**Product:** a self-driving delivery robot for hospitals, with a lifting deck, a screen tower and a two-tier rack that it can leave behind.

**Who and why**
- Porters now walk wrapped instrument packs from the sterile store to the operating rooms.
- The robot should deliver a full rack, leave it there and go on to the next job.

**Load and use**
- 55 kg in all: 42 kg on the upper tier, 13 kg on the lower
- Upper tier: six packs of about 390 × 240 × 110 mm, floor 700 to 1,000 mm high
- 1.2 m/s, 1:12 ramps, bevelled door thresholds of 13 mm
- An 8-hour shift on a 24 V system rated at 600 W

**Size and mass**
- At most 800 mm wide, 950 mm long and 1,400 mm high
- Turns on the spot in a 1.8 m corridor, with 200 mm kept free around it
- At most 120 kg with its empty rack

**Must fit**
- Ward stand: four upright pins 628 × 500 mm apart, adjustable in height, with a 560 mm passage between the legs. The robot must pick up a rack when parked 10 mm off.
- Charger: two sprung pins 32 mm apart, 88 mm above the floor, 29 V and 10 A

**Safety and care**
- ISO 3691-4, including a person lying on the floor
- The rack stays locked if power fails, yet staff can free it by hand. A dead robot can be pushed away.
- Wiped with disinfectant every day
- One technician changes the battery from outside

**Business**
- 200 a year
- Build cost under $14,000, tooling under $40,000 in total
- Maker: a small-series equipment builder with a metal shop. It has no budget for hard moulds, and two fitters build each robot.

**Design reasoning**

**1. Loads to design for**
- The robot with its empty rack is estimated at 107 kg, so it rolls at 162 kg laden.
- The lift raises payload, rack (about 22 kg) and deck (about 9.5 kg): 86.5 kg, or 849 N.
- A 1:12 ramp takes 162 × 9.81 × 0.083 = 132 N, plus about 32 N of rolling drag.

**2. A narrow base under a wide rack**
- A base as wide as the rack would be steadier, but 722 mm does not pass the stand's 560 mm. The base is 466 mm wide over its bumpers, and the rack overhangs it by 128 mm a side.
- The tower stands in front and the rack behind, so the robot backs into the stand and leaves forwards.
- The rack's rear corners sweep a radius of 568 mm.

**3. Keeping the drive wheels loaded**
- Sprung drive wheels are the usual answer. To pull the laden robot up a ramp at a friction of 0.3, the springs would need 164 / 0.3 = 547 N in all. Without its rack the robot weighs 85 × 9.81 = 834 N, which leaves only 287 N for four castors.
- Each drive wheel therefore shares a rocking arm with a front castor. With the castor trailing, the tyre takes 117/237, about half, of the pivot's load, so grip grows with payload.
- At the foot of a 1:12 ramp the arm turns 4.76° and the body 1.42°. The 3.3° between them fits the 3.5° of droop.
- The arms are milled 6061. An 8 × 50 mm steel bar under the floor takes their load to the chassis webs: 500 N × 96 mm / 533 mm³ = 90 MPa.

**4. Wheel torque**
- On the ramp each 160 mm wheel needs 164 N / 2 × 0.08 m = 6.6 Nm.
- A 200 W motor gives 0.64 Nm. Through 20:1, with losses, that is 11 Nm rated; the peak is 28 Nm.
- A right-angle gearbox lays the motor along the chassis and leaves the middle to the battery.
- Two 6004 bearings in the arm carry the axle, so the gearbox is spared most of the wheel's load.

**5. Lifting and handing over**
- A scissor lift with 300 mm arms folded to 60 mm would need about 4.2 kN of push. A vertical screw needs only the 849 N.
- A 20 W motor through 25:1 turns a ball screw of 5 mm lead: 1.35 Nm × 2π × 0.9 / 0.005 = 1.5 kN, at 10 mm/s.
- The screw stands under the rack's middle. Four 20 mm rods take uneven loads. With 42 kg lying 150 mm off centre, 62 Nm / 0.067 m / 4 gives about 230 N on a bush.
- The stroke is 50 mm: 28 mm frees the locators, 6 mm frees the conical feet, and 16 mm is left for clearance.
- The pointed 28 mm locators catch a rack 13 mm off.
- Springs throw two 12 mm bolts into the rack, and current draws them back. Without current, a quarter turn by hand does it.

**6. A chassis around the battery**
- Two folded 4 mm steel webs stand 156 mm apart, which gives the 150 mm battery 3 mm a side. With a 4 mm floor and a 6 mm top plate they form a box.
- Laden, the rear castors carry 70% of rack and packs and about 20 kg of the robot: 0.7 × 77 + 20 = 74 kg, or about 360 N each, 89 mm behind the feet of their brackets. The floor alone could see 360 × 89 / 296 = 108 MPa there before any bump. A second 8 × 50 mm bar therefore lies under these feet and the lift.
- The battery slides out at the front, off a floating plug, so no lead lies in its way.

**7. A rack that is wiped every day**
- Posts, tubes and shelf are 304 stainless, which needs no coating that could chip.
- The tray's floor rests on four cross tubes, about 160 mm apart. On two, its ends would overhang by 208 mm, and as a free strip the 3 mm ABS would see 18 MPa under 42 kg; the 81 mm that now overhang see 3 MPa.
- The four load each 20 × 20 × 1.5 mm long tube with 4 × 52.5 N: (105 × 263 − 52.5 × 161) / 637 = 30 MPa.

**8. Covers within the tooling budget**
- An injection mould for the metre-high tower shell could take the whole $40,000. The shells of base and tower, the tray and the rack's surround are thermoformed from ABS with a 3 mm wall.
- Forming asks for 3° of draft and generous corners. The base covers split fore and aft and slide off past the tower.
- Over 20 K the tower shell grows about 1 mm more than its aluminium rails, so 1.1 mm foam tape joins them.

**9. Seeing people**
- The front scanner looks out at 184 mm, below the 200 mm of a lying person.
- The side scanners stand above the drive wheels and look out at 232 mm.
- At full speed the robot needs 1.2 m clear ahead.

**Making**
- Chassis sheet, brackets and panels: laser cut, folded where needed; the chassis is welded and powder coated.
- Swing arms and lift housing: milled. Axles, pins, hub caps and rod flanges: turned. Gears: hobbed.
- Rack: sawn tube and laser-cut plate, TIG welded into frames that M8 screws join.
- Tower: two sawn 30 × 60 mm aluminium profiles on a 10 mm foot.
- Bought: gearmotors, tyres, castors, bearings, ball screw, bushes, battery, drives, safety relay, scanners, cameras, computer, screen, locks and bumpers.

**Cables**
- Those from below pass the top plate in grommets, or at the rear in a notch. Those for the tower rise in front of its uprights.
- Motor cables loop to the swing arms. The deck's cables hang free for 200 mm, which takes the stroke.

**Assembly and service**
1. Weld and coat the chassis; fit the rear castors and drop sensors.
2. Build both drive modules on the bench, then pin them in and add front castors and springs.
3. Set the lift unit on its two dowels.
4. Pass the rods through their bushes before tightening these, so each rod lines up its pair. Screw down the top plate and add the electronics.
5. Slide on the lower shells; fit the scanners, then the tower.
6. Fit the deck and tighten its floating screws with the lift down. Add the upper covers and lid.
7. Slide in the battery and set the rack on the locators.

To change the battery, take off four hatch screws and two thumb screws.

**Check**
- Payload: to be tested with 42 kg on the upper tier, above all the ABS tray on its four cross tubes and the floor plate on its second bar. The lower tier is met: 13 kg in a line across the shelf's widest span gives 128 × 231 / 4 / 211 = 35 MPa.
- Six packs: met; the 646 × 508 mm tray floor takes three soft packs a layer.
- Tier height: met, 845 mm lowered and 895 mm raised.
- Size: met, 722 × 815 × 1,268 mm.
- Turning: met, 2 × (568 + 200) = 1,536 mm.
- Mass: estimated at 107 kg, to be weighed.
- Speed: met on the level, 143 rpm on a 160 mm wheel, of the motors' 3,000 / 20 = 150 rpm. Down ramps it is missed: the stop below allows 0.2 m/s, and more needs treads with more wet grip.
- Ramp: torque met. Grip is to be tested: the slope shifts weight to the rear castors, so it needs an estimated friction of 0.35; a wet ramp at 0.3 is missed. The treads are therefore of soft polyurethane, 75 Shore A, and must still show 0.4 in the wet, a seventh above the need.
- Thresholds: missed from rest and in reverse. At a friction of 0.6 the tyres push 300 N, but the rear castor pair carries about 720 N and needs as much push on a 45° bevel. Forwards with a run-up: to be tested. Could the buyer fit 1:7 bevels? They need 720 / 7 + 32 = 135 N, within the 150 N of a wet floor.
- 8 hours: missed on one charge; 768 Wh allows 96 W on average, and the electronics alone are assumed to take about 100 W. With charging between jobs: to be tested. Two hours of it a shift bring the supply to 768 + 2 × 10 × 25.6 = 1,280 Wh. The electronics take 800 Wh, and six hours' driving at an assumed 70% efficiency 6 × 32 × 1.2 / 0.7 = 330 Wh.
- 600 W: to be tested. With about 100 W assumed for the electronics, rated load takes 400 / 0.85 + 100 = 570 W; short peaks exceed 600 W. Does the buyer's rating allow them? If not, the drive controller's current must be capped.
- Stand: passage met, with 47 mm a side. Pick-up from 10 mm off is to be tested: the locators reach 13 mm, but must push the rack across while it still sits on its pins. The empty rack on its stand tips at an estimated 89 N at the tray's lip. Catches must hold it to the pins, and the rising deck must open them before its locators push; whether the buyer's pins offer a grip has to be checked.
- Charger: met, with 25 mm contacts on the given centres, 88 mm up, and a 15 A fuse for the 10 A.
- ISO 3691-4: missed for a person lying beside the base. The side scanners must look out below 200 mm; their room above the tyres has to be worked out. Ahead, the scan at 184 mm is low enough, but the scanners' safety rating is still to be shown, as is that of the camera which looks behind. With 300 N of grip in the dry and 150 N in the wet, 162 kg stops in about 0.39 m and 0.78 m, to be tested. In the wet that leaves 0.42 m, or 0.35 s, for scanner and drives to react; their delays have to be added up. Down a wet ramp 150 − 132 leaves 18 N, and a stop from full speed would take 6.5 m. The controller therefore holds the robot to 0.2 m/s down every mapped ramp, with 1.2 m clear ahead: 3.24 J / 18 N = 0.18 m. A tenth less grip leaves 3 N and takes 1.1 m, and an eighth less lets it slide, so this stop has to be tested laden.
- Power failure: lock and release met. The bolts stay thrown, the thumb turns free them, and a backup module lifts the wheel brakes while a button is held. Pushing the robot away is not shown yet: besides 32 N of rolling drag, that of the gearboxes driven backwards has to be measured.
- Disinfectant: to be tested on the ABS and the acrylic camera window.
- Battery change: met; 8.6 kg and 150 × 96 mm pass a hatch of 162 × 106 mm.
- Cost: not costed. Thermoforming, laser-cut sheet and stock tube serve it. Parts and two fitters' hours, at 200 a year, must be summed against $14,000, and the forming moulds against $40,000.
- Steadiness without the rack: the narrow base heels at an estimated 100 N sideways at 1.2 m height, and nods at about 57 N forwards. The first is the price of fitting the stand, the second that of the rocking arms. Low ballast behind the pivots and a wider track must raise both; how far, within 120 kg, 560 mm and the ramp's friction of 0.35, has to be worked out.

The model below still lacks the lower side scanners, the rack catches and the steadier base. These hold up its release, as do the laden tests of tray and floor, of the treads' wet grip and of the stop down a wet ramp.

design.py (build123d, millimetres) builds the pieces and their assembly, and ends with product, the parts list, where each made piece names the folder of its shop programs. Its other words: bodies: what moves as one, the first standing still; joins: how the copies of a body hold; joints: a tree, each at 0 in the pose drawn; stops: copies that meet at the end of a range; couples: gears, screws, belts and cables; rolls: how it runs on the floor; springs: their two ends; cables: drawn only; order: each copy with the way it comes from, and how far; show: about six seconds of the product at work; along: threaded on before the wire is fixed; carries: the load of its use; yearly: how many are made in a year; spec: the ratings, loads, sizes and flows of such a product; drives: what moves each axis; tools: tool points with their payload; unit: two parts of one bought reducer or screw; tolerances: datums, sizes and fits that matter, by piece. Part 1 of 4:

FILE: design.py
"""Hospital delivery robot: a differential-drive base with a lifting deck, a screen tower and a two-tier rack. +y is forward; the origin lies on the floor between the drive wheels."""

import functools
import math

from build123d import *


def sin(degrees):
    return math.sin(math.radians(degrees))


def cos(degrees):
    return math.cos(math.radians(degrees))


def tan(degrees):
    return math.tan(math.radians(degrees))


def grid(x, y, about=(0, 0)):
    """The four corners, x and y to each side."""
    return [(about[0] + i * x, about[1] + j * y) for j in (-1, 1) for i in (-1, 1)]


def ring(d, count, start=0):
    return [(d / 2 * cos(start + 360 * k / count), d / 2 * sin(start + 360 * k / count)) for k in range(count)]


SIDES = (-1, 1)  # left and right, or rear and front
PITCH = {3: 0.5, 4: 0.7, 5: 0.8, 6: 1, 8: 1.25, 10: 1.5}
CLEAR = {3: 3.4, 4: 4.5, 5: 5.5, 6: 6.6, 8: 9, 10: 11}
CLINCH_HOLE = {3: 4.2, 4: 5.4, 5: 6.4, 6: 8.7}
RIVET_NUT = (6, 9, 1)  # M4: body, head and head's height
STANDOFF_HOLE = {3: 4.2, 4: 7.1}
PANEL_HOLE = 22.3  # IEC 60947-5-1 push buttons; the ultrasonic sensors share it
LEAD_IN = 0.5
LARGE_WASHER = {5: (5.3, 15, 1.2), 6: (6.4, 18, 1.6)}  # ISO 7093: bore, outside, thickness
WALL = 3  # formed ABS covers
THIN, THIN_BEND = 2, 2  # brackets and panels, and their inside radius
STEEL, STEEL_BEND = 4, 5  # chassis sheet

# Base covers: every outline is a radius about the same four corners
CORNER_X, CORNER_Y = 103, 240
DRAFT = 3
SHELL_Z, SHELL_R = 22, 126
SHOULDER_Z, SHOULDER_ROUND = 178, 10
WAIST_R, WAIST_TOP, WAIST_ROUND, WAIST_COVE = 104, 195, 7, 3
SHELL_OPENING, SCANNER_NOTCH = (173, -296, 272), (31, 332)  # half the width, rear and front; half the width and front
HEM_NOTCH = (270, 12, 3)
SEAM_Y, SEAM_GAP, SEAM_STRIP, SEAM_STRIP_Z = 168, 1, (40, 120, 3), 95  # shell and band part here, and slide off fore and aft
LID_HALF, LID_T, LID_POSTS = 195, 2, grid(183, 41, (0, 99))  # over the electrics
LID_SEAL, LID_SEAL_PRESS = (360, 10, 3), 0.4  # one presses on the back panel, the other wipes the skirt
BUMPER_Z, BUMPER_H, BUMPER_R, BUMPER_END = 31, 25, 130, 215
BUMPER_LEAD = (-84, 44)
BAND_Z, BAND_TOP, BAND_R, BAND_ROUND = 192, 256, 113, 8
CAMERA_Z, CAMERA_SLOT = 233, (84, 19)
GRILLE_X, GRILLE_Z, GRILLE_D, GRILLE_SLOT, GRILLE_ARC = 118, 215, 26, 6, 44
BAND_SCREW_Z, BAND_SCREW_ANGLE, FRONT_SCREW_Y = 218, 38, 215
DOCK_Z, DOCK_WINDOW, DOCK_EYE, DOCK_BEZEL = 151, (48, 14), 12, (66, 28, 5)
CONTACT_X, CONTACT_Z, CONTACT_D = 16, 88, 25  # under the docking sensor; the charger's sprung pins reach over the bumper
HATCH_Z, HATCH, HATCH_COVER, HATCH_STRIP = 113, (162, 106, 5), (198, 111, 6), (18, 100, 3)  # the battery slides out at the front
HATCH_SCREW_X, HATCH_SCREW_Y = 90, 40
BAND_SONAR_X, BAND_SONAR_Z = 85, 222
# The front scanner hangs head down and looks out through the waist, under the 200 mm of a lying person (ISO 3691-4) and over the battery's way out.
# One more stands in each side of the band, and guards the room that the rack sweeps
SCANNER_HOLES, SCANNER_EYE, SCANNER_PLATE_T = 43, 34, 3  # the scan plane lies SCANNER_EYE from its foot
SCANNER_Y, SCAN_Z, SCAN_ANGLE = 302, 184, 50
SCANNER_FOOT = SCAN_Z + SCANNER_EYE
SIDE_SCANNER_X, SIDE_SCANNER_Y, SIDE_SEAT_Y, SIDE_SCAN_SPAN = 180, -8, 42, (-215, 90)
SIDE_SCAN_Z = WAIST_TOP + SCANNER_PLATE_T + SCANNER_EYE
SCAN_SLOT, SCAN_CUTTER, SCAN_PLUNGE = 10, 63, 12  # too narrow for a finger
SEAT_R, SEAT_X, SEAT_YS, COLLAR = 80, 62, (-306, 283), (16, 7.2)  # standoffs under the shell's flange, each in a collar that widens its seat
# corner and outward direction of each band bracket
STATIONS = [((s * CORNER_X, -CORNER_Y), (s * sin(BAND_SCREW_ANGLE), -cos(BAND_SCREW_ANGLE))) for s in SIDES] + [((s * CORNER_X, FRONT_SCREW_Y), (s, 0)) for s in SIDES]
BAND_SEATS = [(c[0] + SEAT_R * u[0], c[1] + SEAT_R * u[1]) for c, u in STATIONS]
REAR_SEATS, FRONT_SEATS = [[(s * SEAT_X, y) for s in SIDES] for y in SEAT_YS]
SIDE_SEATS = grid(CORNER_X + SEAT_R, SIDE_SEAT_Y, (0, SIDE_SCANNER_Y))
SHELL_SEATS = BAND_SEATS + REAR_SEATS + FRONT_SEATS + SIDE_SEATS
SENSOR_WEB_Y, SENSOR_WEB_HALF, CAMERA_SCREWS, CAMERA_SOCKET_X, SPEAKER_SCREWS = -321.5, 135, 45, 38, 16

# Chassis
FLOOR_Z, FLOOR_HALF, RIB_Y, WING_Y, NOSE = 30, 212, 197, 165, (152, 326, 350)
FLOOR_TOP = FLOOR_Z + STEEL
SPINE_X, SPINE_Y, SPINE_FLANGE = 78, 320, 30
TOP_Z, TOP_T, TOP_R = 176, 6, 95
TOP_FACE = TOP_Z + TOP_T
TOP_NOTCH, TOP_NOSE = (48, 303), 292  # the nose ends behind the front scanner's beam
TOP_SCREW_X, TOP_SCREW_YS = 97, (-278, -115, 115, 278)
WHEEL_WELL = (156, 82)
PIVOT_BEAM, REAR_BEAM_Y = (410, 50, 8), -171  # the rear one lies under the lift and the feet of the castor brackets
WEB_WINDOWS = [(0, 105, 150, 90), (-255, 138, 80, 36), (255, 138, 80, 36)]  # y, z, length, height
CASTOR_X, CASTOR_Y, CASTOR_H, CASTOR_D, CASTOR_TRAIL, CASTOR_HOLES = 157, 260, 100, 75, 23, 48
CASTOR_SHELF, CASTOR_T, CASTOR_BEND = (193, 298), 6, 8
CASTORS = grid(CASTOR_X, CASTOR_Y)
BATTERY, BATTERY_Y, BATTERY_CLAMP_W, BATTERY_CLAMP_LEG = (150, 286, 96), 71, 60, 24
BATTERY_Z, BATTERY_TRAY_W, BATTERY_TRAY_SPAN = 62, 120, (-100, SPINE_Y)  # it slides out over the bumper
BATTERY_PAD, BATTERY_PAD_GAP = (56, 18, 5), 3.5
BATTERY_SCREWS = grid(21, BATTERY[1] / 2 + 15, (0, BATTERY_Y))
# It slides onto a floating plug on the rear clamp, so no lead lies in its way
PLUG_Z, PLUG_NOSE, PLUG_DEPTH, PLUG_FLANGE_T, PLUG_BODY, PLUG_SCREWS = 50, (34, 18, 3), 11, 4, (30, 22, 28), [(s * 24, 0) for s in SIDES]
CLAMP_BACK = BATTERY[1] / 2 + 1 + THIN
DROP_SENSORS = grid(140, 338)  # beyond each castor
GROMMETS, GROMMET_HOLE = [(-140, 43), (140, 43), (0, -92)], 36

# Drive module. Each swing arm is a rocker that carries a drive wheel behind its pivot and a front castor ahead of it,
# so all six wheels follow the floor and the drive wheels' load grows with the payload. The pivots lie far enough ahead, and the tail springs are light enough,
# that without its rack the body keeps its rear castors down in the hardest stop that the tyres can give.
# Its own z runs outward along the axle from the arm's inner face, its x forward; its y points up on the right, down on the left.
WHEEL_D, WHEEL_W, TRACK, RIM_D = 160, 36, 390, 140
AXLE_Z, ARM_X = WHEEL_D / 2, 160
ARM_WEB, ARM_W, ARM_R, HUB_D, PIVOT_BOSS = 12, 37, 44, 60, 30
PIVOT, PIVOT_Z, PIN_D, BUSH_D, BUSH_FLANGE = 120, 55, 12, 14, 1
BUMP, DROOP = 5, 3.5  # degrees; the foot of a 1:12 ramp takes 3.3 of droop
ARM_NOSE, ARM_NOSE_T, CARRIER_SCREW_YS, CARRIER_THREAD = (128, 192), 22, (145, 178), 17
CARRIER_T, CARRIER_X, CARRIER_YS = 10, 122, (132, 208, 228, 294)
LUG_T, LUG_W, LUG_PLAY = 6, 36, 0.4
LUGS = (-BUSH_FLANGE - LUG_PLAY - LUG_T, ARM_W + BUSH_FLANGE + LUG_PLAY)
TAIL, TAIL_Z, TAIL_HALF, TAIL_T, TAIL_HOLE, TAIL_HOLE_SET, SPRING_OUT = 105, 73.4, 20, 10, 15, 1, 19
FLANGE_PILOT, PILOT_DEPTH, FLANGE_PCD, SHAFT_D, KEY = 50, 3.5, 70, 14, 5  # 60 mm servo flange; key DIN 6885
HUB_BEARING, HUB_THROAT = (20, 42, 12), 38.5  # 6004; the throat takes a KM4 socket
HUB_SEAT = ARM_W - 2 * HUB_BEARING[2]
CAP_T, CAP_PCD, SEAL = 4.5, 51, (25, 32, 4)
WHEEL_IN = TRACK / 2 - WHEEL_W / 2 - ARM_X
DISH_WEB, DISH_BORE, WHEEL_PCD, WHEEL_PILOT = 5, 126, 44, 20
AXLE_FACE = WHEEL_IN + WHEEL_W - DISH_WEB
AXLE_END, AXLE_THREAD, AXLE_RELIEF, AXLE_FLANGE = -42, 4, 2, (58, 5.5)
AXLE_KEY_Z, AXLE_KEY_L = -20, 28
SPRING_OD, SPRING_WIRE, SPRING_COILS, SPRING_FREE, SPRING_FITTED = 27, 2, 13, 115, 82
SPRING_Z = TAIL_Z + TAIL_T / 2
SPRING_RODS = [(s * (ARM_X + SPRING_OUT), -TAIL) for s in SIDES]
BUFFER_D, BUFFER_L, BUMP_GAP, DROOP_GAP, CUP_D, CUP_T, CUP_THREAD = 20, 15, 20.7, 14.4, 32, 4, 16
CUP_SPIGOT = SPRING_FITTED - BUMP_GAP - BUFFER_L

# Rack
RACK_Y, POST_X, POST_Y, POST_D, POST_WALL = -162, 344, 265, 25, 1.5
RACK_RIM, RACK_DRAFT = 17, 3
SURROUND_Z, SURROUND_ROUND, SURROUND_EDGE, SHELF_Z, SHELF_T = 272, 24, 13, 346, 1.5
# The surround is open over the whole base, and its front wall is cut back, which leaves a finger 25 mm (ISO 13854)
SURROUND_OPENING, SURROUND_REAR, SURROUND_NOTCH, SURROUND_SCREW_X = (460, 540, 20), 208, 16, 255
HAND_OPENING = (660, 200, 20)  # a hand reaches the locks' thumb turns from below
RAIL_Z, RAIL_D, RAIL_WALL, RAIL_SET = 381, 10, 2.5, 4
TRAY_Z, TRAY_FLOOR, TRAY_LIP, TRAY_SIDE = 814, 31, 66, 108
TRAY_SIDE_W, TRAY_LIP_W, TRAY_END_ROUND, TRAY_EDGE, TRAY_RIM, TRAY_COVE = 38, 28, 30, 10, 7, 12
TRAY_SCREWS, TRAY_SCREW_Z = (-246, 0, 246), 17
TUBE, TUBE_WALL, TUBE_R, CROSS_X, CORNER_T, CORNER_LEG, FRAME_RIM = 20, 1.5, 2, 115, 4, 60, 11.8
TUBE_X, TUBE_Y = POST_X + FRAME_RIM - TUBE / 2, POST_Y + FRAME_RIM - TUBE / 2
LONG_TUBE, CROSS_TUBE = 2 * (POST_X - 12), 2 * TUBE_Y - TUBE
# The lower frame's cross tubes, the upper frame's, and two more in the upper one, so that four share the tray's floor evenly
CROSS_XS = ((-TUBE_X, -CROSS_X, CROSS_X, TUBE_X), (-TUBE_X, -81, 81, TUBE_X), (-242, 242))
LOWER_FRAME, UPPER_FRAME = SHELF_Z - TUBE, TRAY_Z + TRAY_FLOOR - WALL - TUBE
POST_FOOT, POST_HEAD = SHELF_Z + SHELF_T, UPPER_FRAME - CORNER_T
INSERT_HEAD, INSERT_L, SPACER = 3, 18, (14, 2.5)
BEARER, BEARER_Y, BEARER_HALF, BEARER_MITRE = (40, 50), 150, 344, 20
BEARER_Z = LOWER_FRAME - BEARER[1]
LOCATOR_D, LOCATOR_HOLE, LOCATOR_SLOT = 28, 29, 33
# The feet stand under the corner plates, close to the posts; their conical seats take the four pins of the ward's stand
RACK_FOOT, RACK_FOOT_SHANK, RACK_FOOT_SEAT, RACK_FOOT_PLAY, RACK_FEET = (30, 10), 18, (22, 10), 2, grid(314, 250)
RACK_FOOT_L = LOWER_FRAME - CORNER_T - SURROUND_Z
POSTS = grid(POST_X, POST_Y, (0, RACK_Y))
LOWER_PACK, UPPER_PACK = (386, 240, 76), (390, 240, 106)

# Lift
STROKE, OVERTRAVEL, SCREW_LEAD = 50, 2, 5
MODULE, PINION_TEETH, GEAR_TEETH, GEAR_W, BACKLASH = 1.5, 24, 60, 14, 0.1
GEAR_CENTRES = MODULE * (PINION_TEETH + GEAR_TEETH) / 2
HOUSING, HOUSING_Y, HOUSING_POCKET, DOWEL_HOLE = (124, 166, 48), -23, 28, 5.97
HOUSING_TOP = FLOOR_TOP + HOUSING[2]
HOUSING_SCREWS, HOUSING_DOWELS = grid(50, 71, (0, HOUSING_Y)), [(s * 50, -53) for s in SIDES]
THRUST_BEARING, THRUST_CAP, THRUST_PCD = (12, 28, 8), 50, 38  # 7001, a pair
GEAR_Z, GEAR_BORE, GEAR_HUB, GEAR_KEY = 44, 10, 17, 3
GEAR_L = HOUSING_TOP - 2 * THRUST_BEARING[2] - GEAR_Z
PINION_Z, PINION_W, PINION_HUB, PINION_L, SET_SCREW_Z = 43, 16, 28, 29, 23
NUT_Z, NUT_FLANGE, NUT_T, NUT_D, NUT_L, NUT_PCD = 95, 48, 10, 28, 42, 38  # ball nut 1605, DIN 69051
PAD_T, PAD, PAD_X, DECK, DECK_T = 4, (50, 36), 161, (400, 350, 40), 6
RIBBON_W, RIBBON_T = 14, 4
DECK_TOP = BEARER_Z - PAD_T
DECK_Z = DECK_TOP - DECK_T
SKIRT, SKIRT_H = (336, 236), 66
SKIRT_Z = DECK_Z - THIN
# An H-shaped crosshead takes the load from the deck's pads to the lift tube and the rods
CROSSHEAD_T, CROSSHEAD_BAR, CROSSHEAD_XS, CROSSHEAD_Y = 20, 35, (110, 146, 162), 112
CROSSHEAD_Z, CROSSHEAD_SCREWS = SKIRT_Z - CROSSHEAD_T, [(s * 128, -98) for s in SIDES]
LIFT_TUBE_L, LIFT_TUBE_D, LIFT_TUBE_FOOT, LIFT_TUBE_PCD = CROSSHEAD_Z - NUT_Z - NUT_T, 36, 40, 24
# Each rod is pressed into a flange and runs in two bushes, one on the top plate and one under it; the rods reach down between the castors and the gearmotors
GUIDES, GUIDE_D, GUIDE_SEAT, GUIDE_PRESS = grid(136, 31, (0, 55)), 20, (18, 17), 0.04
BUSH_PCD, BUSH_FLANGE_T, UPPER_BUSH_L, LOWER_BUSH_L, STOP_WASHER_D = 43, 8, 42, 80, 28  # LMK20 and LMK20L
GUIDE_Z, GUIDE_SHOULDER = TOP_Z - LOWER_BUSH_L - STROKE - OVERTRAVEL, TOP_FACE + UPPER_BUSH_L + OVERTRAVEL
GUIDE_L = GUIDE_SHOULDER + GUIDE_SEAT[1] - GUIDE_Z
ROD_FLANGE, ROD_HUB, ROD_PCD, ROD_FLANGE_L = (52, 10), 30, 40, CROSSHEAD_Z - GUIDE_SHOULDER
# A limit switch trips when the edge of the nut's flange reaches its axis: past the stroke, and short of the hard stop
LIMIT_ZS = (NUT_Z - OVERTRAVEL / 2, NUT_Z + NUT_T + STROKE + OVERTRAVEL / 2)
RACK_SENSOR = (60, 65)
FLOAT_HOLE = {5: 7, 6: 8}  # rods and lift tube find their own places under the deck; their screws are tightened last, with the deck down
# Two solenoid locks hold the rack down: springs throw their bolts into the bearers, and current draws them back
LOCK, LOCK_X, LOCK_Y, LOCK_EAR, LOCK_LEAD = (30, 84, 26), -80, 118, (12, 2.5), (-68, 14)
BOLT_D, BOLT_L, BOLT_Z, BOLT_THROW, BOLT_HOLE = 12, 50, 14, 20, 14
LOCK_SCREWS = grid((LOCK[0] + LOCK_EAR[0]) / 2, 30, (0, -LOCK[1] / 2))
# Without current, a quarter turn of a lock's thumb turn draws its bolt, and its cam holds it there past centre
RELEASE_Y, SPINDLE_D, SPINDLE_L, SPINDLE_SEAT, RELEASE_CAM = -63, 8, 120, 8, (14, 6)
RELEASE_BRACKET, RELEASE_BRACKET_X, RELEASE_SCREWS = (26, 40, 24), -112, [(16, s * 13) for s in SIDES]

# Tower. Its own x runs across, y up from the floor, z forward from the back panel.
TOWER_Y, TOWER_HALF, TOWER_Z, TOWER_TOP = 168, 228, 257, 1268
CROWN_R, TOWER_CORNER = 1000, 60
TOWER_KNEE, TOWER_TUCK, TOWER_D, TOWER_EDGE = 300, 33, 150, 35
FACET_Z, FACET_TILT, FACET_BLEND, SCREEN_UP = 1030, 17, 200, 122
SCREEN_CUT, SCREEN_DEPTH, VESA, BUTTON_X = (242, 152), 32, 75, 163  # VESA 75
BUTTON_SPOTS = {"Power button": (-BUTTON_X, 0), "Stop button": (BUTTON_X, 0), "Reset button": (-BUTTON_X, -40), "Brake release button": (BUTTON_X, -55)}
BREAKER_Z, BREAKER_WINDOW, BREAKER_SCREWS = 530, (27, 17, 3), [(s * 21, 0) for s in SIDES]  # the main switch, on the tower's front
EYE_Z, EYE_WINDOW, EYE_TILT, EYE_KNEE, EYE_ARM = 942, (96, 44), 35, 900, 85
VENTS, VENT = [(0, z + 14 * k) for z in (360, 780) for k in range(4)], (120, 6)
TOWER_SONARS = [(s * 130, 470) for s in SIDES]
PANEL_GAP, GASKET_T, GASKET_GAP = 1, 3, 2
EDGE_SCREWS = [(200, 320), (200, 780), (200, 1033), (200, 1067), (191, 1226)]
UPRIGHT_X, UPRIGHT_SCREW_ZS = 103, (300, 720, 850, 1111)
RATING_PLATE, RATING_AT = (102, 52, 0.5), (117, 1182)
PROFILE, UPRIGHT_TOP, FOOT, FOOT_T = (30, 60), 1135, (300, 98), 10  # slot 8 profile
FOOT_Y = TOWER_Y + THIN
FOOT_SCREWS = grid(135, 34, (0, FOOT[1] / 2))
CORE_HOLES = grid(UPRIGHT_X, PROFILE[1] / 4, (0, PROFILE[1] / 2))
TOWER_RAIL_T, TOWER_RAIL_SPAN = 1.5, (325, 1185)
TAPE_W, TAPE_T, TAPE_DEPTH = 19, 1.1, 17  # foam tape, on which the ABS shell can grow along its aluminium rails
TOWER_PLATE, TOWER_PLATE_Z = (250, 305), 752  # the tower's electronics plate
TOWER_PLATE_SCREWS = grid(UPRIGHT_X, 132, (0, TOWER_PLATE_Z))
TOWER_PLATE_FACE = THIN + PROFILE[1] + THIN
EYE_SCREWS = [(s * 22, EYE_KNEE - 22) for s in SIDES]

# Electrics: middle, size of the case, and the sockets on it. A socket on the case's outline faces sideways.
RELAY_SOCKETS = ("coil", "lift", "deck", "rear", "drives", "rear drop", "front drop", "board", "stop", "reset", "scanner", "front",
                 "supply", "bus", "right scanner", "left scanner", "camera")
UNITS = {
    "Drive controller": ((-108, 114), (106, 90, 30), {"power": (40, -34), "return": (40, 11), "bus": (40, 32), "link": (20, 32), "stop": (0, 32), "release": (-20, 32),
                                                      "left": (-40, -25), "left encoder": (-22, -25), "right": (8, -32), "right encoder": (8, -14)}),
    "Lift driver": ((-108, -8), (80, 52, 26), {"power": (28, 12), "return": (28, -12), "motor": (9, -12), "encoder": (-9, -12), "limits": (-28, 12), "link": (-9, 12), "stop": (9, 12)}),
    "Lift fuse": ((-93, 42), (26, 32, 30), {"in": (0, -9), "out": (0, 9)}),
    "Contactor": ((-28, 42), (38, 44, 30), {"in": (10, 12), "drives": (-9, 12), "lift": (-9, -12), "coil": (10, -12)}),
    "Distribution block": ((0, 110), (40, 76, 30), {"charge return": (-9, 30), "drive return": (-9, 15), "safety": (-9, 0), "lift return": (-9, -15), "contactor": (-9, -30),
                                                    "in": (9, 30), "converter": (9, 15), "board": (9, 0), "charge": (9, -15), "return": (9, -30)}),
    "Safety relay": ((98, -8), (100, 56, 26), {key: (15 * (k % 6) - 41, 16 * (k // 6) - 16) for k, key in enumerate(RELAY_SOCKETS)}),
    "Computer": ((0, 700), (144, 130, 45), {"board": (-58, -65), "scanner": (-36, -65), "rear camera": (36, -65), "audio": (58, -65), "screen": (-72, 25), "camera": (72, 25), "power": (-72, -10)}),
    "Converter": ((-45, 815), (60, 60, 30), {"in": (10, 12), "out": (-12, -12)}),
    "Backup module": ((45, 815), (60, 60, 30), {"in": (-10, 12), "out": (12, -12)}),
}
BASE_UNITS, TOWER_UNITS = list(UNITS)[:-3], list(UNITS)[-3:]
EAR, SOCKET = 10, (13, 9, 6)
BOARD, BOARD_R, BOARD_AT, BOARD_Z, BOARD_HOLES = (130, 90, 1.6), 3, (104, 114), 190, grid(60, 40)
BOARD_PLUGS = {"supply": (-44, 36), "drives": (-26, 36), "battery": (-10, 36), "computer": (6, 36), "button": (24, 36), "sonar": (42, 36),
               "relay": (-42, -36), "locks": (-14, -36), "rack": (14, -36), "dock": (42, -36)}


def unit_screws(name, about=None):
    middle, (w, l, _), _ = UNITS[name]
    x, y = about or middle
    return grid(w / 2 + EAR / 2, l / 2 - 8, (x, y)) if l > 80 else [(x + s * (w / 2 + EAR / 2), y) for s in SIDES]


def shifted(spots, x=0, y=0):
    return [(a + x, b + y) for a, b in spots]


def at(point, z=(0, 0, 1), x=None):
    return Location(Plane(point, x_dir=x, z_dir=z))


def level(z):
    return Plane.XY.offset(z)


def shell_wall(end, x, z):
    """The outer face of the lower shell at its rear (-1) or front (1)."""
    return Plane((x, end * (CORNER_Y + SHELL_R - (z - SHELL_Z) * tan(DRAFT)), z), x_dir=(-end, 0, 0), z_dir=(0, end * cos(DRAFT), sin(DRAFT)))


def band_radius(z):
    return BAND_R - (z - BAND_Z) * tan(DRAFT)


def band_wall(station):
    (x, y), (u, v), r = *station, band_radius(BAND_SCREW_Z)
    return Plane((x + r * u, y + r * v, BAND_SCREW_Z), x_dir=(-v, u, 0), z_dir=(u * cos(DRAFT), v * cos(DRAFT), sin(DRAFT)))


def tray_wall(end, x):
    return Plane((x, end * (POST_Y + RACK_RIM - TRAY_SCREW_Z * tan(RACK_DRAFT)), TRAY_SCREW_Z), x_dir=(1, 0, 0), z_dir=(0, end * cos(RACK_DRAFT), sin(RACK_DRAFT)))


FACET = Plane((0, FACET_Z + SCREEN_UP * cos(FACET_TILT), TOWER_D - SCREEN_UP * sin(FACET_TILT)), x_dir=(1, 0, 0), z_dir=(0, sin(FACET_TILT), cos(FACET_TILT)))
EYE = Plane((0, EYE_KNEE + EYE_ARM * cos(EYE_TILT), TOWER_PLATE_FACE + THIN / 2 + EYE_ARM * sin(EYE_TILT)), x_dir=(1, 0, 0), z_dir=(0, -sin(EYE_TILT), cos(EYE_TILT))).offset(THIN / 2)


# Sketches and features that many pieces use


def rounded(*corners):
    """A polygon of (x, y) or (x, y, radius) corners."""
    points, ends = [Vector(c[0], c[1]) for c in corners], []
    for k, p in enumerate(points):
        r = corners[k][2] if len(corners[k]) > 2 else 0
        a, b = (points[k - 1] - p).normalized(), (points[(k + 1) % len(points)] - p).normalized()
        half = math.acos(max(-1, min(1, a.dot(b)))) / 2
        ends.append((p + a * r / math.tan(half), p + (a + b).normalized() * (r / math.sin(half) - r), p + b * r / math.tan(half)) if r else (p, None, p))
    edges = []
    for (start, middle, end), after in zip(ends, ends[1:] + ends[:1]):
        if middle is not None:
            edges.append(Edge.make_three_point_arc(start, middle, end))
        edges.append(Edge.make_line(end, after[0]))
    face = Face(Wire(edges))
    return face if face.normal_at().Z > 0 else -face


def folded(t, radius, *middle):
    """The section of a bent sheet whose middle runs through these points."""
    points = [Vector(*p) for p in middle]
    ways = [(b - a).normalized() for a, b in zip(points, points[1:])]
    lefts, faces = [Vector(-w.Y, w.X) for w in ways], []
    for side in SIDES:
        row = [(*tuple(points[0] + lefts[0] * side * t / 2)[:2],)]
        for p, a, b in zip(points[1:], lefts, lefts[1:]):
            q = p + (a + b) * (side * t / 2 / (1 + a.dot(b)))
            row.append((q.X, q.Y, radius if a.cross(b).Z * side > 0 else radius + t))
        faces.append(row + [(*tuple(points[-1] + lefts[-1] * side * t / 2)[:2],)])
    return rounded(*faces[0], *faces[1][::-1])


def turned(outside, inside=()):
    """Half the section of a round piece about z, from steps of (diameter, from, to) that rise."""
    points = [(d / 2, z) for d, *ends in outside for z in ends]
    points += [(d / 2, z) for d, *ends in inside for z in ends][::-1] or [(0, points[-1][1]), (0, points[0][1])]
    return Plane.XZ * rounded(*dict.fromkeys(points))


def rims(part, *circles):
    """The round edges at these (diameter, z)."""
    return [e for e in part.edges().filter_by(GeomType.CIRCLE) if any(abs(e.radius - d / 2) < 1e-3 and abs(e.arc_center.Z - z) < 1e-3 for d, z in circles)]


def pads(plane, spots, d, height, mode=Mode.ADD):
    with BuildSketch(plane) as sketch:
        with Locations(*spots):
            Circle(d / 2)
    extrude(sketch.sketch, amount=height, mode=mode)


def holes(plane, spots, d, depth):
    pads(plane, spots, d, -depth, Mode.SUBTRACT)


def tapped(plane, spots, d, depth):
    """Blind threads, drilled three pitches deeper."""
    holes(plane, spots, d, depth)
    holes(plane, spots, round(d - PITCH[d], 1), depth + 3 * PITCH[d])


def countersunk(plane, spots, d, depth):
    """For ISO 10642 heads."""
    holes(plane, spots, CLEAR[d], depth)
    sink = (2.24 * d - CLEAR[d]) / 2
    for spot in spots:
        add(Solid.make_cone(CLEAR[d] / 2, 1.12 * d, sink, Plane(plane.from_local_coords((*spot, -sink)), z_dir=plane.z_dir)), mode=Mode.SUBTRACT)


def block(plane, size, height, spots=((0, 0),), mode=Mode.ADD):
    """Rectangles of (width, length) or (width, length, radius), raised from the plane."""
    with BuildSketch(plane) as sketch:
        with Locations(*spots):
            if len(size) < 3:
                Rectangle(*size)
            elif 2 * size[2] >= size[1]:
                SlotOverall(*size[:2])
            else:
                RectangleRounded(*size)
    extrude(sketch.sketch, amount=height, mode=mode)


def windows(plane, size, depth, spots=((0, 0),)):
    block(plane, size, -depth, spots, Mode.SUBTRACT)


def keyway(bore, key, length, start=0):
    """DIN 6885 hub keyway, toward +x."""
    windows(level(start + length), (keyway_depth(bore, key), key), length, [(keyway_depth(bore, key) / 2, 0)])


def keyway_depth(bore, key):
    return bore / 2 + {3: 1.4, 5: 2.3}[key]


def base_plan(r):
    return rounded(*[(i * (CORNER_X + r), j * (CORNER_Y + r), r) for i, j in ((-1, -1), (1, -1), (1, 1), (-1, 1))])


def drafted(face, z0, z1, draft):
    return Solid.extrude_taper(Pos(0, 0, z0) * face, (0, 0, z1 - z0), draft)


# Base covers. A form is the cover's outer body; inset by the wall it is the room inside, and `drop` runs it on past the trimmed edge.


@functools.cache
def shell_form(inset=0, drop=0):
    side = inset / cos(DRAFT)
    with BuildPart() as form:
        add(drafted(base_plan(SHELL_R - side + drop * tan(DRAFT)), SHELL_Z - drop, SHOULDER_Z - inset, DRAFT))
        fillet(form.edges().group_by(Axis.Z)[-1], SHOULDER_ROUND - inset)
        add(drafted(base_plan(WAIST_R - side + inset * tan(DRAFT)), SHOULDER_Z - inset, WAIST_TOP - inset, DRAFT))
        fillet(form.edges().group_by(Axis.Z)[-1], WAIST_ROUND - inset)
        shoulder = [f for f in form.faces().filter_by(Plane.XY) if abs(f.center().Z - SHOULDER_Z + inset) < 0.01][0]
        fillet(shoulder.inner_wires()[0].edges(), WAIST_COVE + inset)
    return form.part


HATCH_WALL, HATCH_SCREWS = shell_wall(1, 0, HATCH_Z), grid(HATCH_SCREW_X, HATCH_SCREW_Y)
HATCH_SEATS = [Plane(HATCH_WALL.location * Pos(x, y)) for x, y in HATCH_SCREWS]
CONTACT_SEATS = [shell_wall(-1, s * CONTACT_X, CONTACT_Z) for s in SIDES]
BUMPER_SEATS = [shell_wall(end, -end * BUMPER_LEAD[0], BUMPER_LEAD[1]) for end in SIDES]
WALL_HOLES = ((HATCH_SEATS, CLEAR[4]), (CONTACT_SEATS, CLEAR[6]), (BUMPER_SEATS, CLEAR[5]))
DOCK_SEAT = shell_wall(-1, 0, DOCK_Z)
REAR_FACE = Plane((0, -CORNER_Y - SHELL_R, DOCK_Z), x_dir=(1, 0, 0), z_dir=(0, -1, 0))
FRONT_FACE = Plane((0, CORNER_Y + SHELL_R, HATCH_Z), x_dir=(-1, 0, 0), z_dir=(0, 1, 0))
HEM_Y = BUMPER_Z - DOCK_Z - HEM_NOTCH[1] / 2


def dock_window(play=0):
    with BuildSketch() as sketch:
        RectangleRounded(DOCK_WINDOW[0] - 2 * play, DOCK_WINDOW[1] - 2 * play, 3 - play)
        with Locations((0, DOCK_WINDOW[1] / 2 - 2)):
            Circle(DOCK_EYE / 2 - play)
    return sketch.sketch


def shell_opening():
    (w, rear, front), (notch, tip) = SHELL_OPENING, SCANNER_NOTCH
    half = [(w, rear, 50), (w, front, 10), (notch, front, 4), (notch, tip, 8)]
    return rounded(*half, *[(-x, y, r) for x, y, r in half[::-1]])


SCAN_PATH_R = WAIST_R + SCAN_CUTTER / 2 - SCAN_PLUNGE


def part_at_seam(end):
    split(bisect_by=Plane((0, SEAM_Y + end * SEAM_GAP / 2, 0), z_dir=(0, end, 0)), keep=Keep.TOP)


def lower_shell(end):
    with BuildPart() as shell:
        add(shell_form())
        add(shell_form(WALL, 1), mode=Mode.SUBTRACT)
        extrude(level(WAIST_TOP) * shell_opening(), amount=-WALL, mode=Mode.SUBTRACT)
        with BuildSketch(level(SCAN_Z - SCAN_SLOT / 2)):  # the front scanner's slot
            with Locations((0, CORNER_Y + SCAN_PATH_R)):
                Rectangle(2 * CORNER_X, SCAN_CUTTER)
            for s in SIDES:
                SlotArc(Edge.make_circle(SCAN_PATH_R, Plane((s * CORNER_X, CORNER_Y, 0)), *sorted((90, 90 - s * SCAN_ANGLE))), SCAN_CUTTER)
        extrude(amount=SCAN_SLOT, mode=Mode.SUBTRACT)
        holes(level(WAIST_TOP), SHELL_SEATS + LID_POSTS, CLEAR[5], WALL)
        windows(REAR_FACE, HEM_NOTCH, 12, [(0, HEM_Y)])
        extrude(REAR_FACE * dock_window(), amount=-12, mode=Mode.SUBTRACT)
        windows(FRONT_FACE, HATCH, 12)
        for seats, d in WALL_HOLES:
            for seat in seats:
                holes(seat.offset(1), [(0, 0)], d, WALL + 2)
        part_at_seam(end)
    return shell.part


def make_rear_shell():
    return lower_shell(-1)


def make_front_shell():
    return lower_shell(1)


def make_dock_bezel():
    with BuildPart() as bezel:
        block(level(0), DOCK_BEZEL, WALL, [(0, 1)])
        extrude(dock_window(), amount=WALL, mode=Mode.SUBTRACT)
    return bezel.part


def make_hatch_cover():
    with BuildPart() as cover:
        block(level(0), HATCH_COVER, THIN)
        holes(level(THIN), HATCH_SCREWS, CLEAR[4], THIN)
    return cover.part


def make_hatch_strip():  # bonded inside the front shell, it takes the cover's screws
    with BuildPart() as strip:
        block(level(0), HATCH_STRIP, THIN)
        holes(level(THIN), [(0, s * HATCH_SCREW_Y) for s in SIDES], CLINCH_HOLE[4], THIN)
    return strip.part


COLLAR_L = WAIST_TOP - WALL - TOP_FACE


def make_shell_collar():
    with BuildPart() as collar:
        revolve(turned([(COLLAR[0], 0, COLLAR_L)], [(COLLAR[1], 0, COLLAR_L)]))
    return collar.part


def make_seam_strip():  # bonded inside the front shell, it keeps the rear one in line
    with BuildPart() as strip:
        block(level(0), SEAM_STRIP, THIN)
    return strip.part


@functools.cache
def band_form(inset=0, drop=0):
    with BuildPart() as form:
        add(drafted(base_plan(band_radius(BAND_Z - drop) - inset / cos(DRAFT)), BAND_Z - drop, BAND_TOP - inset, DRAFT))
        fillet(form.edges().group_by(Axis.Z)[-1], BAND_ROUND - inset)
    return form.part


SKIRT_GAP = 2.5
# Each band's top is open toward the seam: width, from and to
BAND_SLOTS = {-1: (SKIRT[0] + 2 * SKIRT_GAP, RACK_Y - SKIRT[1] / 2 - SKIRT_GAP, SEAM_Y + 10), 1: (FOOT[0] + 6, SEAM_Y - 10, FOOT_Y + FOOT[1] + 2)}
SIDE_SCAN_PATH_X = CORNER_X + band_radius(SIDE_SCAN_Z) + SCAN_CUTTER / 2 - SCAN_PLUNGE
BAND_SONARS = [Plane((s * BAND_SONAR_X, CORNER_Y + band_radius(BAND_SONAR_Z), BAND_SONAR_Z), x_dir=(-1, 0, 0), z_dir=(0, cos(DRAFT), sin(DRAFT))) for s in SIDES]


def rear_slots():
    """The camera's slot and the four arcs of each speaker grille, in x and z."""
    with BuildSketch() as sketch:
        with Locations((0, CAMERA_Z)):
            SlotOverall(*CAMERA_SLOT)
        for s in SIDES:
            for quarter in range(45, 360, 90):
                SlotArc(Edge.make_circle(GRILLE_D / 2, Plane((s * GRILLE_X, GRILLE_Z, 0)), quarter - GRILLE_ARC / 2, quarter + GRILLE_ARC / 2), GRILLE_SLOT)
    return sketch.sketch


def upper_band(end):
    width, low, high = BAND_SLOTS[end]
    with BuildPart() as band:
        add(band_form())
        add(band_form(WALL, 1), mode=Mode.SUBTRACT)
        windows(level(BAND_TOP), (width, high - low, 4), WALL, [(0, (low + high) / 2)])
        holes(level(BAND_TOP), LID_POSTS, CLEAR[5], WALL)
        extrude(Plane.XZ.offset(CORNER_Y + BAND_R - 20) * rear_slots(), amount=25, dir=(0, -1, 0), mode=Mode.SUBTRACT)
        with BuildSketch(level(SIDE_SCAN_Z - SCAN_SLOT / 2)):  # the side scanners' slots
            with Locations(*[(s * SIDE_SCAN_PATH_X, sum(SIDE_SCAN_SPAN) / 2) for s in SIDES]):
                SlotCenterToCenter(SIDE_SCAN_SPAN[1] - SIDE_SCAN_SPAN[0], SCAN_CUTTER, rotation=90)
        extrude(amount=SCAN_SLOT, mode=Mode.SUBTRACT)
        for seat in BAND_SONARS:
            holes(seat.offset(1), [(0, 0)], PANEL_HOLE, WALL + 2)
        for station in STATIONS:
            countersunk(band_wall(station), [(0, 0)], 4, WALL + 1)
        part_at_seam(end)
    return band.part


def make_rear_band():
    return upper_band(-1)


def make_front_band():
    return upper_band(1)


def make_lid():
    low, high = RACK_Y + SKIRT[1] / 2 + SKIRT_GAP, TOWER_Y - 1
    with BuildPart() as lid:
        block(level(0), (2 * LID_HALF, high - low, 6), LID_T, [(0, (low + high) / 2)])
        holes(level(LID_T), LID_POSTS, CLEAR[4], LID_T)
    return lid.part


def make_lid_seal():
    with BuildPart() as seal:
        block(level(0), LID_SEAL[:2], LID_SEAL[2])
    return seal.part


def make_bumper():
    with BuildPart() as bumper:
        add(drafted(base_plan(BUMPER_R), BUMPER_Z, BUMPER_Z + BUMPER_H, 1))
        fillet(bumper.edges().filter_by(Plane.XY), 2)
        add(shell_form(), mode=Mode.SUBTRACT)
        split(bisect_by=Plane.XZ.offset(BUMPER_END), keep=Keep.TOP)
        pads(BUMPER_SEATS[0].offset(1), [(0, 0)], 5, -8)
    return bumper.part


BRACKET_W, BRACKET_SAG = 16, 0.3


def bracket_wall():
    """The band's outer face, as a band bracket sees it: y outward from its screw, z up from its foot."""
    return Plane((0, band_radius(BAND_SCREW_Z) - SEAT_R, BAND_SCREW_Z - WAIST_TOP), x_dir=(1, 0, 0), z_dir=(0, cos(DRAFT), sin(DRAFT)))


def make_band_bracket():
    middle = bracket_wall().offset(-WALL - BRACKET_SAG - THIN / 2).origin
    lean = lambda z: (middle.Y - (z - middle.Z) * tan(DRAFT), z)
    with BuildPart() as bracket:
        extrude(Plane.YZ * folded(THIN, THIN_BEND, (-9, THIN / 2), lean(THIN / 2), lean(middle.Z + 9)), amount=BRACKET_W / 2, both=True)
        holes(level(THIN), [(0, 0)], CLEAR[4], THIN)
        holes(bracket_wall(), [(0, 0)], CLINCH_HOLE[4], 8)
    return bracket.part


SENSOR_WEB_HOLES = [(s * CAMERA_SCREWS / 2, CAMERA_Z) for s in SIDES] + [(s * GRILLE_X + k * SPEAKER_SCREWS / 2, GRILLE_Z) for s in SIDES for k in SIDES]


def make_sensor_bracket():
    top = CAMERA_Z + 12 - WAIST_TOP
    with BuildPart() as bracket:
        extrude(Plane.YZ * folded(THIN, THIN_BEND, (SHELL_OPENING[1], THIN / 2), (SENSOR_WEB_Y + THIN / 2, THIN / 2), (SENSOR_WEB_Y + THIN / 2, top)), amount=SENSOR_WEB_HALF, both=True)
        holes(level(THIN), REAR_SEATS, CLEAR[4], THIN)
        web = Plane.XZ.offset(-SENSOR_WEB_Y)
        holes(web, shifted(SENSOR_WEB_HOLES, y=-WAIST_TOP), CLEAR[3], THIN)
        holes(web, shifted([(s * CAMERA_SOCKET_X, CAMERA_Z) for s in SIDES], y=-WAIST_TOP), 12, THIN)
        holes(web, shifted([(s * GRILLE_X, GRILLE_Z + 8) for s in SIDES], y=-WAIST_TOP), 7, THIN)
    return bracket.part


SCANNER_SCREWS, SCANNER_PAD, SCANNER_EAR = grid(SCANNER_HOLES / 2, SCANNER_HOLES / 2), 28, 9


def make_scanner_plate():
    (x, y), w = (SEAT_X + SCANNER_EAR, SEAT_YS[1] - SCANNER_Y + SCANNER_EAR), SCANNER_PAD
    with BuildPart() as plate:
        extrude(rounded((-x, -w, 6), (x, -w, 6), (x, y, 6), (w, w, 6), (-w, w, 6), (-x, y, 6)), amount=SCANNER_PLATE_T)
        holes(level(SCANNER_PLATE_T), shifted(FRONT_SEATS, y=-SCANNER_Y), CLEAR[4], SCANNER_PLATE_T)
        countersunk(level(SCANNER_PLATE_T), SCANNER_SCREWS, 3, SCANNER_PLATE_T)
    return plate.part


def make_side_scanner_plate():  # its y points outward
    y = CORNER_X + SEAT_R - SIDE_SCANNER_X
    with BuildPart() as plate:
        block(level(0), (2 * SCANNER_PAD, 2 * SCANNER_PAD, 6), SCANNER_PLATE_T)
        block(level(0), (2 * (SIDE_SEAT_Y + SCANNER_EAR), 2 * SCANNER_EAR, 6), SCANNER_PLATE_T, [(0, y)])
        holes(level(SCANNER_PLATE_T), [(s * SIDE_SEAT_Y, y) for s in SIDES], CLEAR[4], SCANNER_PLATE_T)
        countersunk(Plane((0, 0, 0), z_dir=(0, 0, -1)), SCANNER_SCREWS, 3, SCANNER_PLATE_T)
    return plate.part

CONTACT_T, CONTACT_STUD, CONTACT_SLOT, BACKING_T = 4, 28, (1.5, 2), 8


def make_charging_contact():  # a screwdriver holds it by its slot; the ring lug lies between two nuts, so no plastic carries the contact pressure
    with BuildPart() as contact:
        revolve(turned([(6, -CONTACT_STUD, -WALL - 2), (4.6, -WALL - 2, -WALL), (6, -WALL, 0), (CONTACT_D, 0, CONTACT_T)]))
        chamfer(rims(contact, (6, -CONTACT_STUD), (CONTACT_D, CONTACT_T)), 0.8)
        block(level(-CONTACT_STUD), (CONTACT_D, CONTACT_SLOT[0]), CONTACT_SLOT[1], mode=Mode.SUBTRACT)
    return contact.part


def make_contact_backing():
    with BuildPart() as backing:
        block(level(0), (2 * CONTACT_X + 32, 32, 6), BACKING_T)
        holes(level(BACKING_T), [(s * CONTACT_X, 0) for s in SIDES], CLEAR[6], BACKING_T)
    return backing.part


# Tower


def tower_outline(inset=0, foot=TOWER_Z - 100):
    half, crown, corner = TOWER_HALF - inset, CROWN_R - inset, TOWER_CORNER - inset
    x = TOWER_HALF - TOWER_CORNER
    lean = math.degrees(math.asin(x / (CROWN_R - TOWER_CORNER)))
    y = TOWER_TOP - CROWN_R + (CROWN_R - TOWER_CORNER) * cos(lean)
    knee = TOWER_KNEE + inset * tan(TOWER_TUCK / 2)
    toe = half - (knee - foot - inset) * tan(TOWER_TUCK)
    lower = rounded((-half, y), (-half, knee, corner), (-toe, foot + inset, corner), (toe, foot + inset, corner), (half, knee, corner), (half, y))
    on_corner = lambda s, angle: (s * (x + corner * sin(angle)), y + corner * cos(angle))
    edges = [e for e in lower.edges() if e.center().Y < y - 1]
    edges += [Edge.make_three_point_arc(on_corner(s, 90), on_corner(s, 45), on_corner(s, lean)) for s in SIDES]
    edges.append(Edge.make_three_point_arc(on_corner(-1, lean), (0, TOWER_TOP - CROWN_R + crown), on_corner(1, lean)))
    face = Face(Wire(edges))
    return face if face.normal_at().Z > 0 else -face


@functools.cache
def tower_form(inset=0, drop=0):
    depth, kink, far = TOWER_D - inset, FACET_Z - inset * tan(FACET_TILT / 2), TOWER_TOP + 20
    with BuildPart() as form:
        add(drafted(tower_outline(inset / cos(DRAFT) - drop * tan(DRAFT)), -drop, TOWER_D + 5, DRAFT))
        side = rounded((0, -drop - 1), (far, -drop - 1), (far, depth - (far - kink) * tan(FACET_TILT)), (kink, depth, FACET_BLEND - inset), (0, depth))
        add(Solid.extrude(Plane.YZ.offset(-TOWER_HALF - 10) * side, (2 * TOWER_HALF + 20, 0, 0)), mode=Mode.INTERSECT)
        fillet([e for e in form.edges() if min(v.Z for v in e.vertices()) > 40 and not (abs(e.center().X) < 1 and FACET_Z - 50 < e.center().Y < FACET_Z + 50)], TOWER_EDGE - inset)
    return form.part


def make_tower_shell():
    with BuildPart() as shell:
        add(tower_form())
        add(tower_form(WALL, 1), mode=Mode.SUBTRACT)
        split(bisect_by=Plane.XZ.offset(-TOWER_Z), keep=Keep.BOTTOM)
        front, facet = level(TOWER_D + 1), FACET.offset(1)
        windows(front, (*EYE_WINDOW, 8), WALL + 2, [(0, EYE_Z)])
        windows(front, (*VENT, VENT[1] / 2), WALL + 2, VENTS)
        holes(front, TOWER_SONARS, PANEL_HOLE, WALL + 2)
        windows(front, BREAKER_WINDOW, WALL + 2, [(0, BREAKER_Z)])
        holes(front, shifted(BREAKER_SCREWS, y=BREAKER_Z), CLEAR[4], WALL + 2)
        windows(facet, (*SCREEN_CUT, 4), WALL + 2)
        holes(facet, BUTTON_SPOTS.values(), PANEL_HOLE, WALL + 2)
    return shell.part


PANEL_EDGE_SCREWS = [(s * x, z) for s in SIDES for x, z in EDGE_SCREWS]
PANEL_FRAME_SCREWS = [(s * UPRIGHT_X, z) for s in SIDES for z in UPRIGHT_SCREW_ZS]


def make_back_panel():
    with BuildPart() as panel:
        extrude(tower_outline(WALL + PANEL_GAP), amount=THIN)
        split(bisect_by=Plane.XZ.offset(-TOWER_Z), keep=Keep.BOTTOM)
        holes(level(THIN), PANEL_EDGE_SCREWS + PANEL_FRAME_SCREWS, CLEAR[5], THIN)
    return panel.part


def make_rating_plate():
    with BuildPart() as plate:
        block(level(0), (*RATING_PLATE[:2], 3), RATING_PLATE[2])
    return plate.part


def make_left_tower_rail():  # taped inside the shell, it takes the back panel's screws
    t, (low, high), inner = TOWER_RAIL_T, TOWER_RAIL_SPAN, 180
    wall = lambda z: (TOWER_HALF - (WALL + TAPE_T + t / 2) / cos(DRAFT) - z * tan(DRAFT), z)
    with BuildPart() as rail:
        extrude(Plane.XZ.offset(-low) * folded(t, t, (inner, THIN + t / 2), wall(THIN + t / 2), wall(28)), amount=high - low, dir=(0, 1, 0))
        bottom, top = EDGE_SCREWS[0][1] - 12, EDGE_SCREWS[-1][1] + 11
        extrude(level(THIN) * rounded((inner, bottom, 3), (inner + 34, bottom, 3), (inner + 34, top - 17, 3), (inner + 20, top, 3), (inner, top, 3)), amount=t)
        holes(level(THIN + t), EDGE_SCREWS, CLINCH_HOLE[5], t)
    return rail.part


def make_right_tower_rail():
    with BuildPart() as rail:
        mirror(make_left_tower_rail(), Plane.YZ)
    return rail.part


def make_rail_tape():
    low, high = TOWER_RAIL_SPAN
    with BuildPart() as tape:
        block(level(0), (high - low, TAPE_W), TAPE_T)
    return tape.part


def profile_section():
    """30 x 60 with six 8 mm slots and a void; the two cores are 6.8 across."""
    w, l = PROFILE[0] / 2, PROFILE[1] / 2
    slot = [(-4.1, 0, 0.4), (-4.1, 2.2, 0.4), (-8.25, 2.2, 0.4), (-8.25, 4.9, 0.4), (-4.15, 9, 0.4)]
    slot += [(-a, depth, r) for a, depth, r in slot[::-1]]
    half = [(a, -l + d, r) for a, d, r in slot] + [(w, -l, 2)] + [(w - d, y + a, r) for y in (-w, w) for a, d, r in slot] + [(w, l, 2)]
    void = [(4.1, -9, 0.5), (8.5, -4.6, 0.5), (12.8, -4.6, 0.5), (12.8, 4.6, 0.5), (8.5, 4.6, 0.5), (4.1, 9, 0.5)]
    with BuildSketch() as section:
        add(rounded(*half, *[(-x, -y, r) for x, y, r in half]))
        add(rounded(*void, *[(-x, -y, r) for x, y, r in void]), mode=Mode.SUBTRACT)
        with Locations((0, -w), (0, w)):
            Circle(3.4, mode=Mode.SUBTRACT)
    return section.sketch


UPRIGHT_L, UPRIGHT_THREAD = UPRIGHT_TOP - TOP_FACE - FOOT_T, 24


def make_upright():
    with BuildPart() as upright:
        extrude(profile_section(), amount=UPRIGHT_L)
        holes(level(UPRIGHT_THREAD), [(0, s * PROFILE[1] / 4) for s in SIDES], 8, UPRIGHT_THREAD)
    return upright.part


def make_tower_foot():
    with BuildPart() as foot:
        block(level(0), (*FOOT, 5), FOOT_T, [(0, FOOT[1] / 2)])
        holes(level(FOOT_T), FOOT_SCREWS, CLEAR[6], FOOT_T)
        countersunk(Plane((0, 0, 0), x_dir=(-1, 0, 0), z_dir=(0, 0, -1)), CORE_HOLES, 8, FOOT_T)
    return foot.part


PLATE_NUTS = [spot for name in TOWER_UNITS for spot in unit_screws(name)] + EYE_SCREWS


def make_electronics_plate():
    with BuildPart() as plate:
        block(level(0), (*TOWER_PLATE, 6), THIN, [(0, TOWER_PLATE_Z)])
        holes(level(THIN), TOWER_PLATE_SCREWS, CLEAR[5], THIN)
        holes(level(THIN), PLATE_NUTS, CLINCH_HOLE[4], THIN)
    return plate.part


def make_camera_bracket():
    z, arm = TOWER_PLATE_FACE + THIN / 2, EYE_ARM + 14
    with BuildPart() as bracket:
        extrude(Plane.YZ * folded(THIN, THIN_BEND, (EYE_KNEE - 34, z), (EYE_KNEE, z), (EYE_KNEE + arm * cos(EYE_TILT), z + arm * sin(EYE_TILT))), amount=31, both=True)
        holes(level(TOWER_PLATE_FACE + THIN), EYE_SCREWS, CLEAR[4], THIN)
        holes(EYE, [(s * CAMERA_SCREWS / 2, 0) for s in SIDES], CLEAR[3], THIN)
    return bracket.part


def make_camera_window():
    with BuildPart() as pane:
        block(level(0), (EYE_WINDOW[0] + 20, EYE_WINDOW[1] + 20, 8), THIN)
    return pane.part


def make_screen_gasket():  # self-adhesive, squeezed by a third
    with BuildPart() as gasket:
        block(level(0), (SCREEN_CUT[0] + 18, SCREEN_CUT[1] + 16, 9), GASKET_T)
        windows(level(GASKET_T), (*SCREEN_CUT, 4), GASKET_T)
    return gasket.part


def make_screen_clamp():  # its legs draw the screen's bezel onto the gasket
    x, z = SCREEN_CUT[0] / 2 + 6, -SCREEN_DEPTH - THIN / 2
    with BuildPart() as clamp:
        extrude(Plane.XZ * folded(THIN, THIN_BEND, (-x, -WALL - GASKET_GAP), (-x, z), (x, z), (x, -WALL - GASKET_GAP)), amount=VESA / 2 + 10, both=True)
        holes(level(-SCREEN_DEPTH), grid(VESA / 2, VESA / 2), CLEAR[4], THIN)
    return clamp.part


# Rack


@functools.cache
def tray_form(inset=0, drop=0):
    side, slope = inset / cos(RACK_DRAFT), tan(RACK_DRAFT)
    outer_x = lambda z: POST_X + RACK_RIM - side - z * slope
    outer_y = lambda z: POST_Y + RACK_RIM - side - z * slope
    inner_x = lambda z: POST_X + RACK_RIM - TRAY_SIDE_W + side + (z - TRAY_FLOOR) * slope
    inner_y = lambda z: POST_Y + RACK_RIM - TRAY_LIP_W + side + (z - TRAY_FLOOR) * slope
    top, far = TRAY_SIDE - inset, POST_X + 50

    def trough(floor):
        cove = TRAY_COVE + inset
        section = rounded((-inner_x(top + 5), top + 5), (-inner_x(floor), floor, cove), (inner_x(floor), floor, cove), (inner_x(top + 5), top + 5))
        return Solid.extrude(Plane.XZ.offset(-far) * section, (0, -2 * far, 0))

    with BuildPart() as lip:
        high, reach = TRAY_LIP + TRAY_COVE + 0.5, POST_X + RACK_RIM - TRAY_SIDE_W / 2
        extrude(Plane.YZ * rounded((inner_y(5), 5), (outer_y(5), 5), (outer_y(high), high), (inner_y(high), high)), amount=reach, both=True)
        add(trough(TRAY_LIP - inset), mode=Mode.SUBTRACT)
        fillet([e for e in lip.edges().filter_by(Axis.X) if abs(e.center().Z - TRAY_LIP + inset) < 0.01], TRAY_RIM - inset)
    with BuildPart() as form:
        end = TRAY_END_ROUND - inset
        extrude(Plane.YZ * rounded((-outer_y(-drop), -drop), (outer_y(-drop), -drop), (outer_y(top), top, end), (-outer_y(top), top, end)), amount=far, both=True)
        extrude(Plane.XZ * rounded((-outer_x(-50), -50), (outer_x(-50), -50), (outer_x(top + 5), top + 5), (-outer_x(top + 5), top + 5)), amount=far, both=True, mode=Mode.INTERSECT)
        fillet([e for e in form.edges() if abs(e.center().X) > POST_X and e.center().Z > 1], TRAY_EDGE - inset)
        add(trough(TRAY_FLOOR - inset), mode=Mode.SUBTRACT)
        fillet([e for e in form.edges().filter_by(Axis.X) if abs(e.center().Z - TRAY_FLOOR + inset) < 0.01], TRAY_RIM - inset)
        add([lip.part, lip.part.rotate(Axis.Z, 180)])
    return form.part


TRAY_SEATS = [tray_wall(end, x) for end in SIDES for x in TRAY_SCREWS]


def make_tray():
    with BuildPart() as tray:
        add(tray_form())
        add(tray_form(WALL, 1), mode=Mode.SUBTRACT)
        for seat in TRAY_SEATS:
            holes(seat.offset(1), [(0, 0)], CLEAR[4], WALL + 2)
    return tray.part


SURROUND_H = SHELF_Z - SURROUND_Z - 0.8  # its edge stays clear of the shelf


@functools.cache
def surround_form(inset=0, drop=0):
    """Upside down, as it is formed."""
    rim = lambda z: RACK_RIM - inset / cos(RACK_DRAFT) - z * tan(RACK_DRAFT)
    section = lambda half, low, high, r: rounded((-half - rim(low), low), (half + rim(low), low), (half + rim(high), high, r), (-half - rim(high), high, r))
    with BuildPart() as form:
        extrude(Plane.XZ * section(POST_X, -drop, SURROUND_H - inset, SURROUND_ROUND - inset), amount=POST_X, both=True)
        extrude(Plane.YZ * section(POST_Y, -50, SURROUND_H + 5, 0), amount=POST_X + 50, both=True, mode=Mode.INTERSECT)
        fillet([e for e in form.edges() if abs(e.center().Y) > POST_Y and e.center().Z > 1], SURROUND_EDGE - inset)
    return form.part


def make_surround():
    with BuildPart() as surround:
        add(surround_form())
        add(surround_form(WALL, 1), mode=Mode.SUBTRACT)
        windows(level(SURROUND_H), SURROUND_OPENING, SURROUND_NOTCH, [(0, SURROUND_REAR - SURROUND_OPENING[1] / 2)])
        windows(level(SURROUND_H), HAND_OPENING, WALL)
        holes(level(SURROUND_H), RACK_FEET, RACK_FOOT[0] + 2 * RACK_FOOT_PLAY, 2 * WALL)
        holes(level(SURROUND_H), grid(SURROUND_SCREW_X, BEARER_Y), CLEAR[4], WALL)
    return surround.part


def make_shelf():
    with BuildPart() as shelf:
        block(level(0), (2 * (POST_X + RACK_RIM - 1), 2 * (POST_Y + RACK_RIM - 1), SURROUND_EDGE - 1), SHELF_T)
        holes(level(SHELF_T), grid(POST_X, POST_Y), CLEAR[8], SHELF_T)
    return shelf.part


POST_L = POST_HEAD - POST_FOOT - 2 * INSERT_HEAD


def make_post():
    with BuildPart() as post:
        revolve(turned([(POST_D, 0, POST_L)], [(POST_D - 2 * POST_WALL, 0, POST_L)]))
        for way in ((1, 0, 0), (0, 1, 0)):
            pads(Plane((0, 0, RAIL_Z - POST_FOOT - INSERT_HEAD), z_dir=way), [(0, 0)], RAIL_D + 0.2, POST_D, Mode.SUBTRACT)
    return post.part


def make_post_insert():
    spigot = POST_D - 2 * POST_WALL - 0.3
    with BuildPart() as insert:
        revolve(turned([(POST_D, 0, INSERT_HEAD), (spigot, INSERT_HEAD, INSERT_L)], [(8, 0, INSERT_L)]))
        chamfer(rims(insert, (spigot, INSERT_L)), 1)
    return insert.part


def rail_length(half):
    return 2 * (half - POST_D / 2 + RAIL_SET)


def guard_rail(half):
    with BuildPart() as rail:
        pads(level(-rail_length(half) / 2), [(0, 0)], RAIL_D, rail_length(half))
        holes(level(rail_length(half) / 2), [(0, 0)], RAIL_D - 2 * RAIL_WALL, rail_length(half))
    return rail.part


def make_long_rail():
    return guard_rail(POST_X)


def make_side_rail():
    return guard_rail(POST_Y)
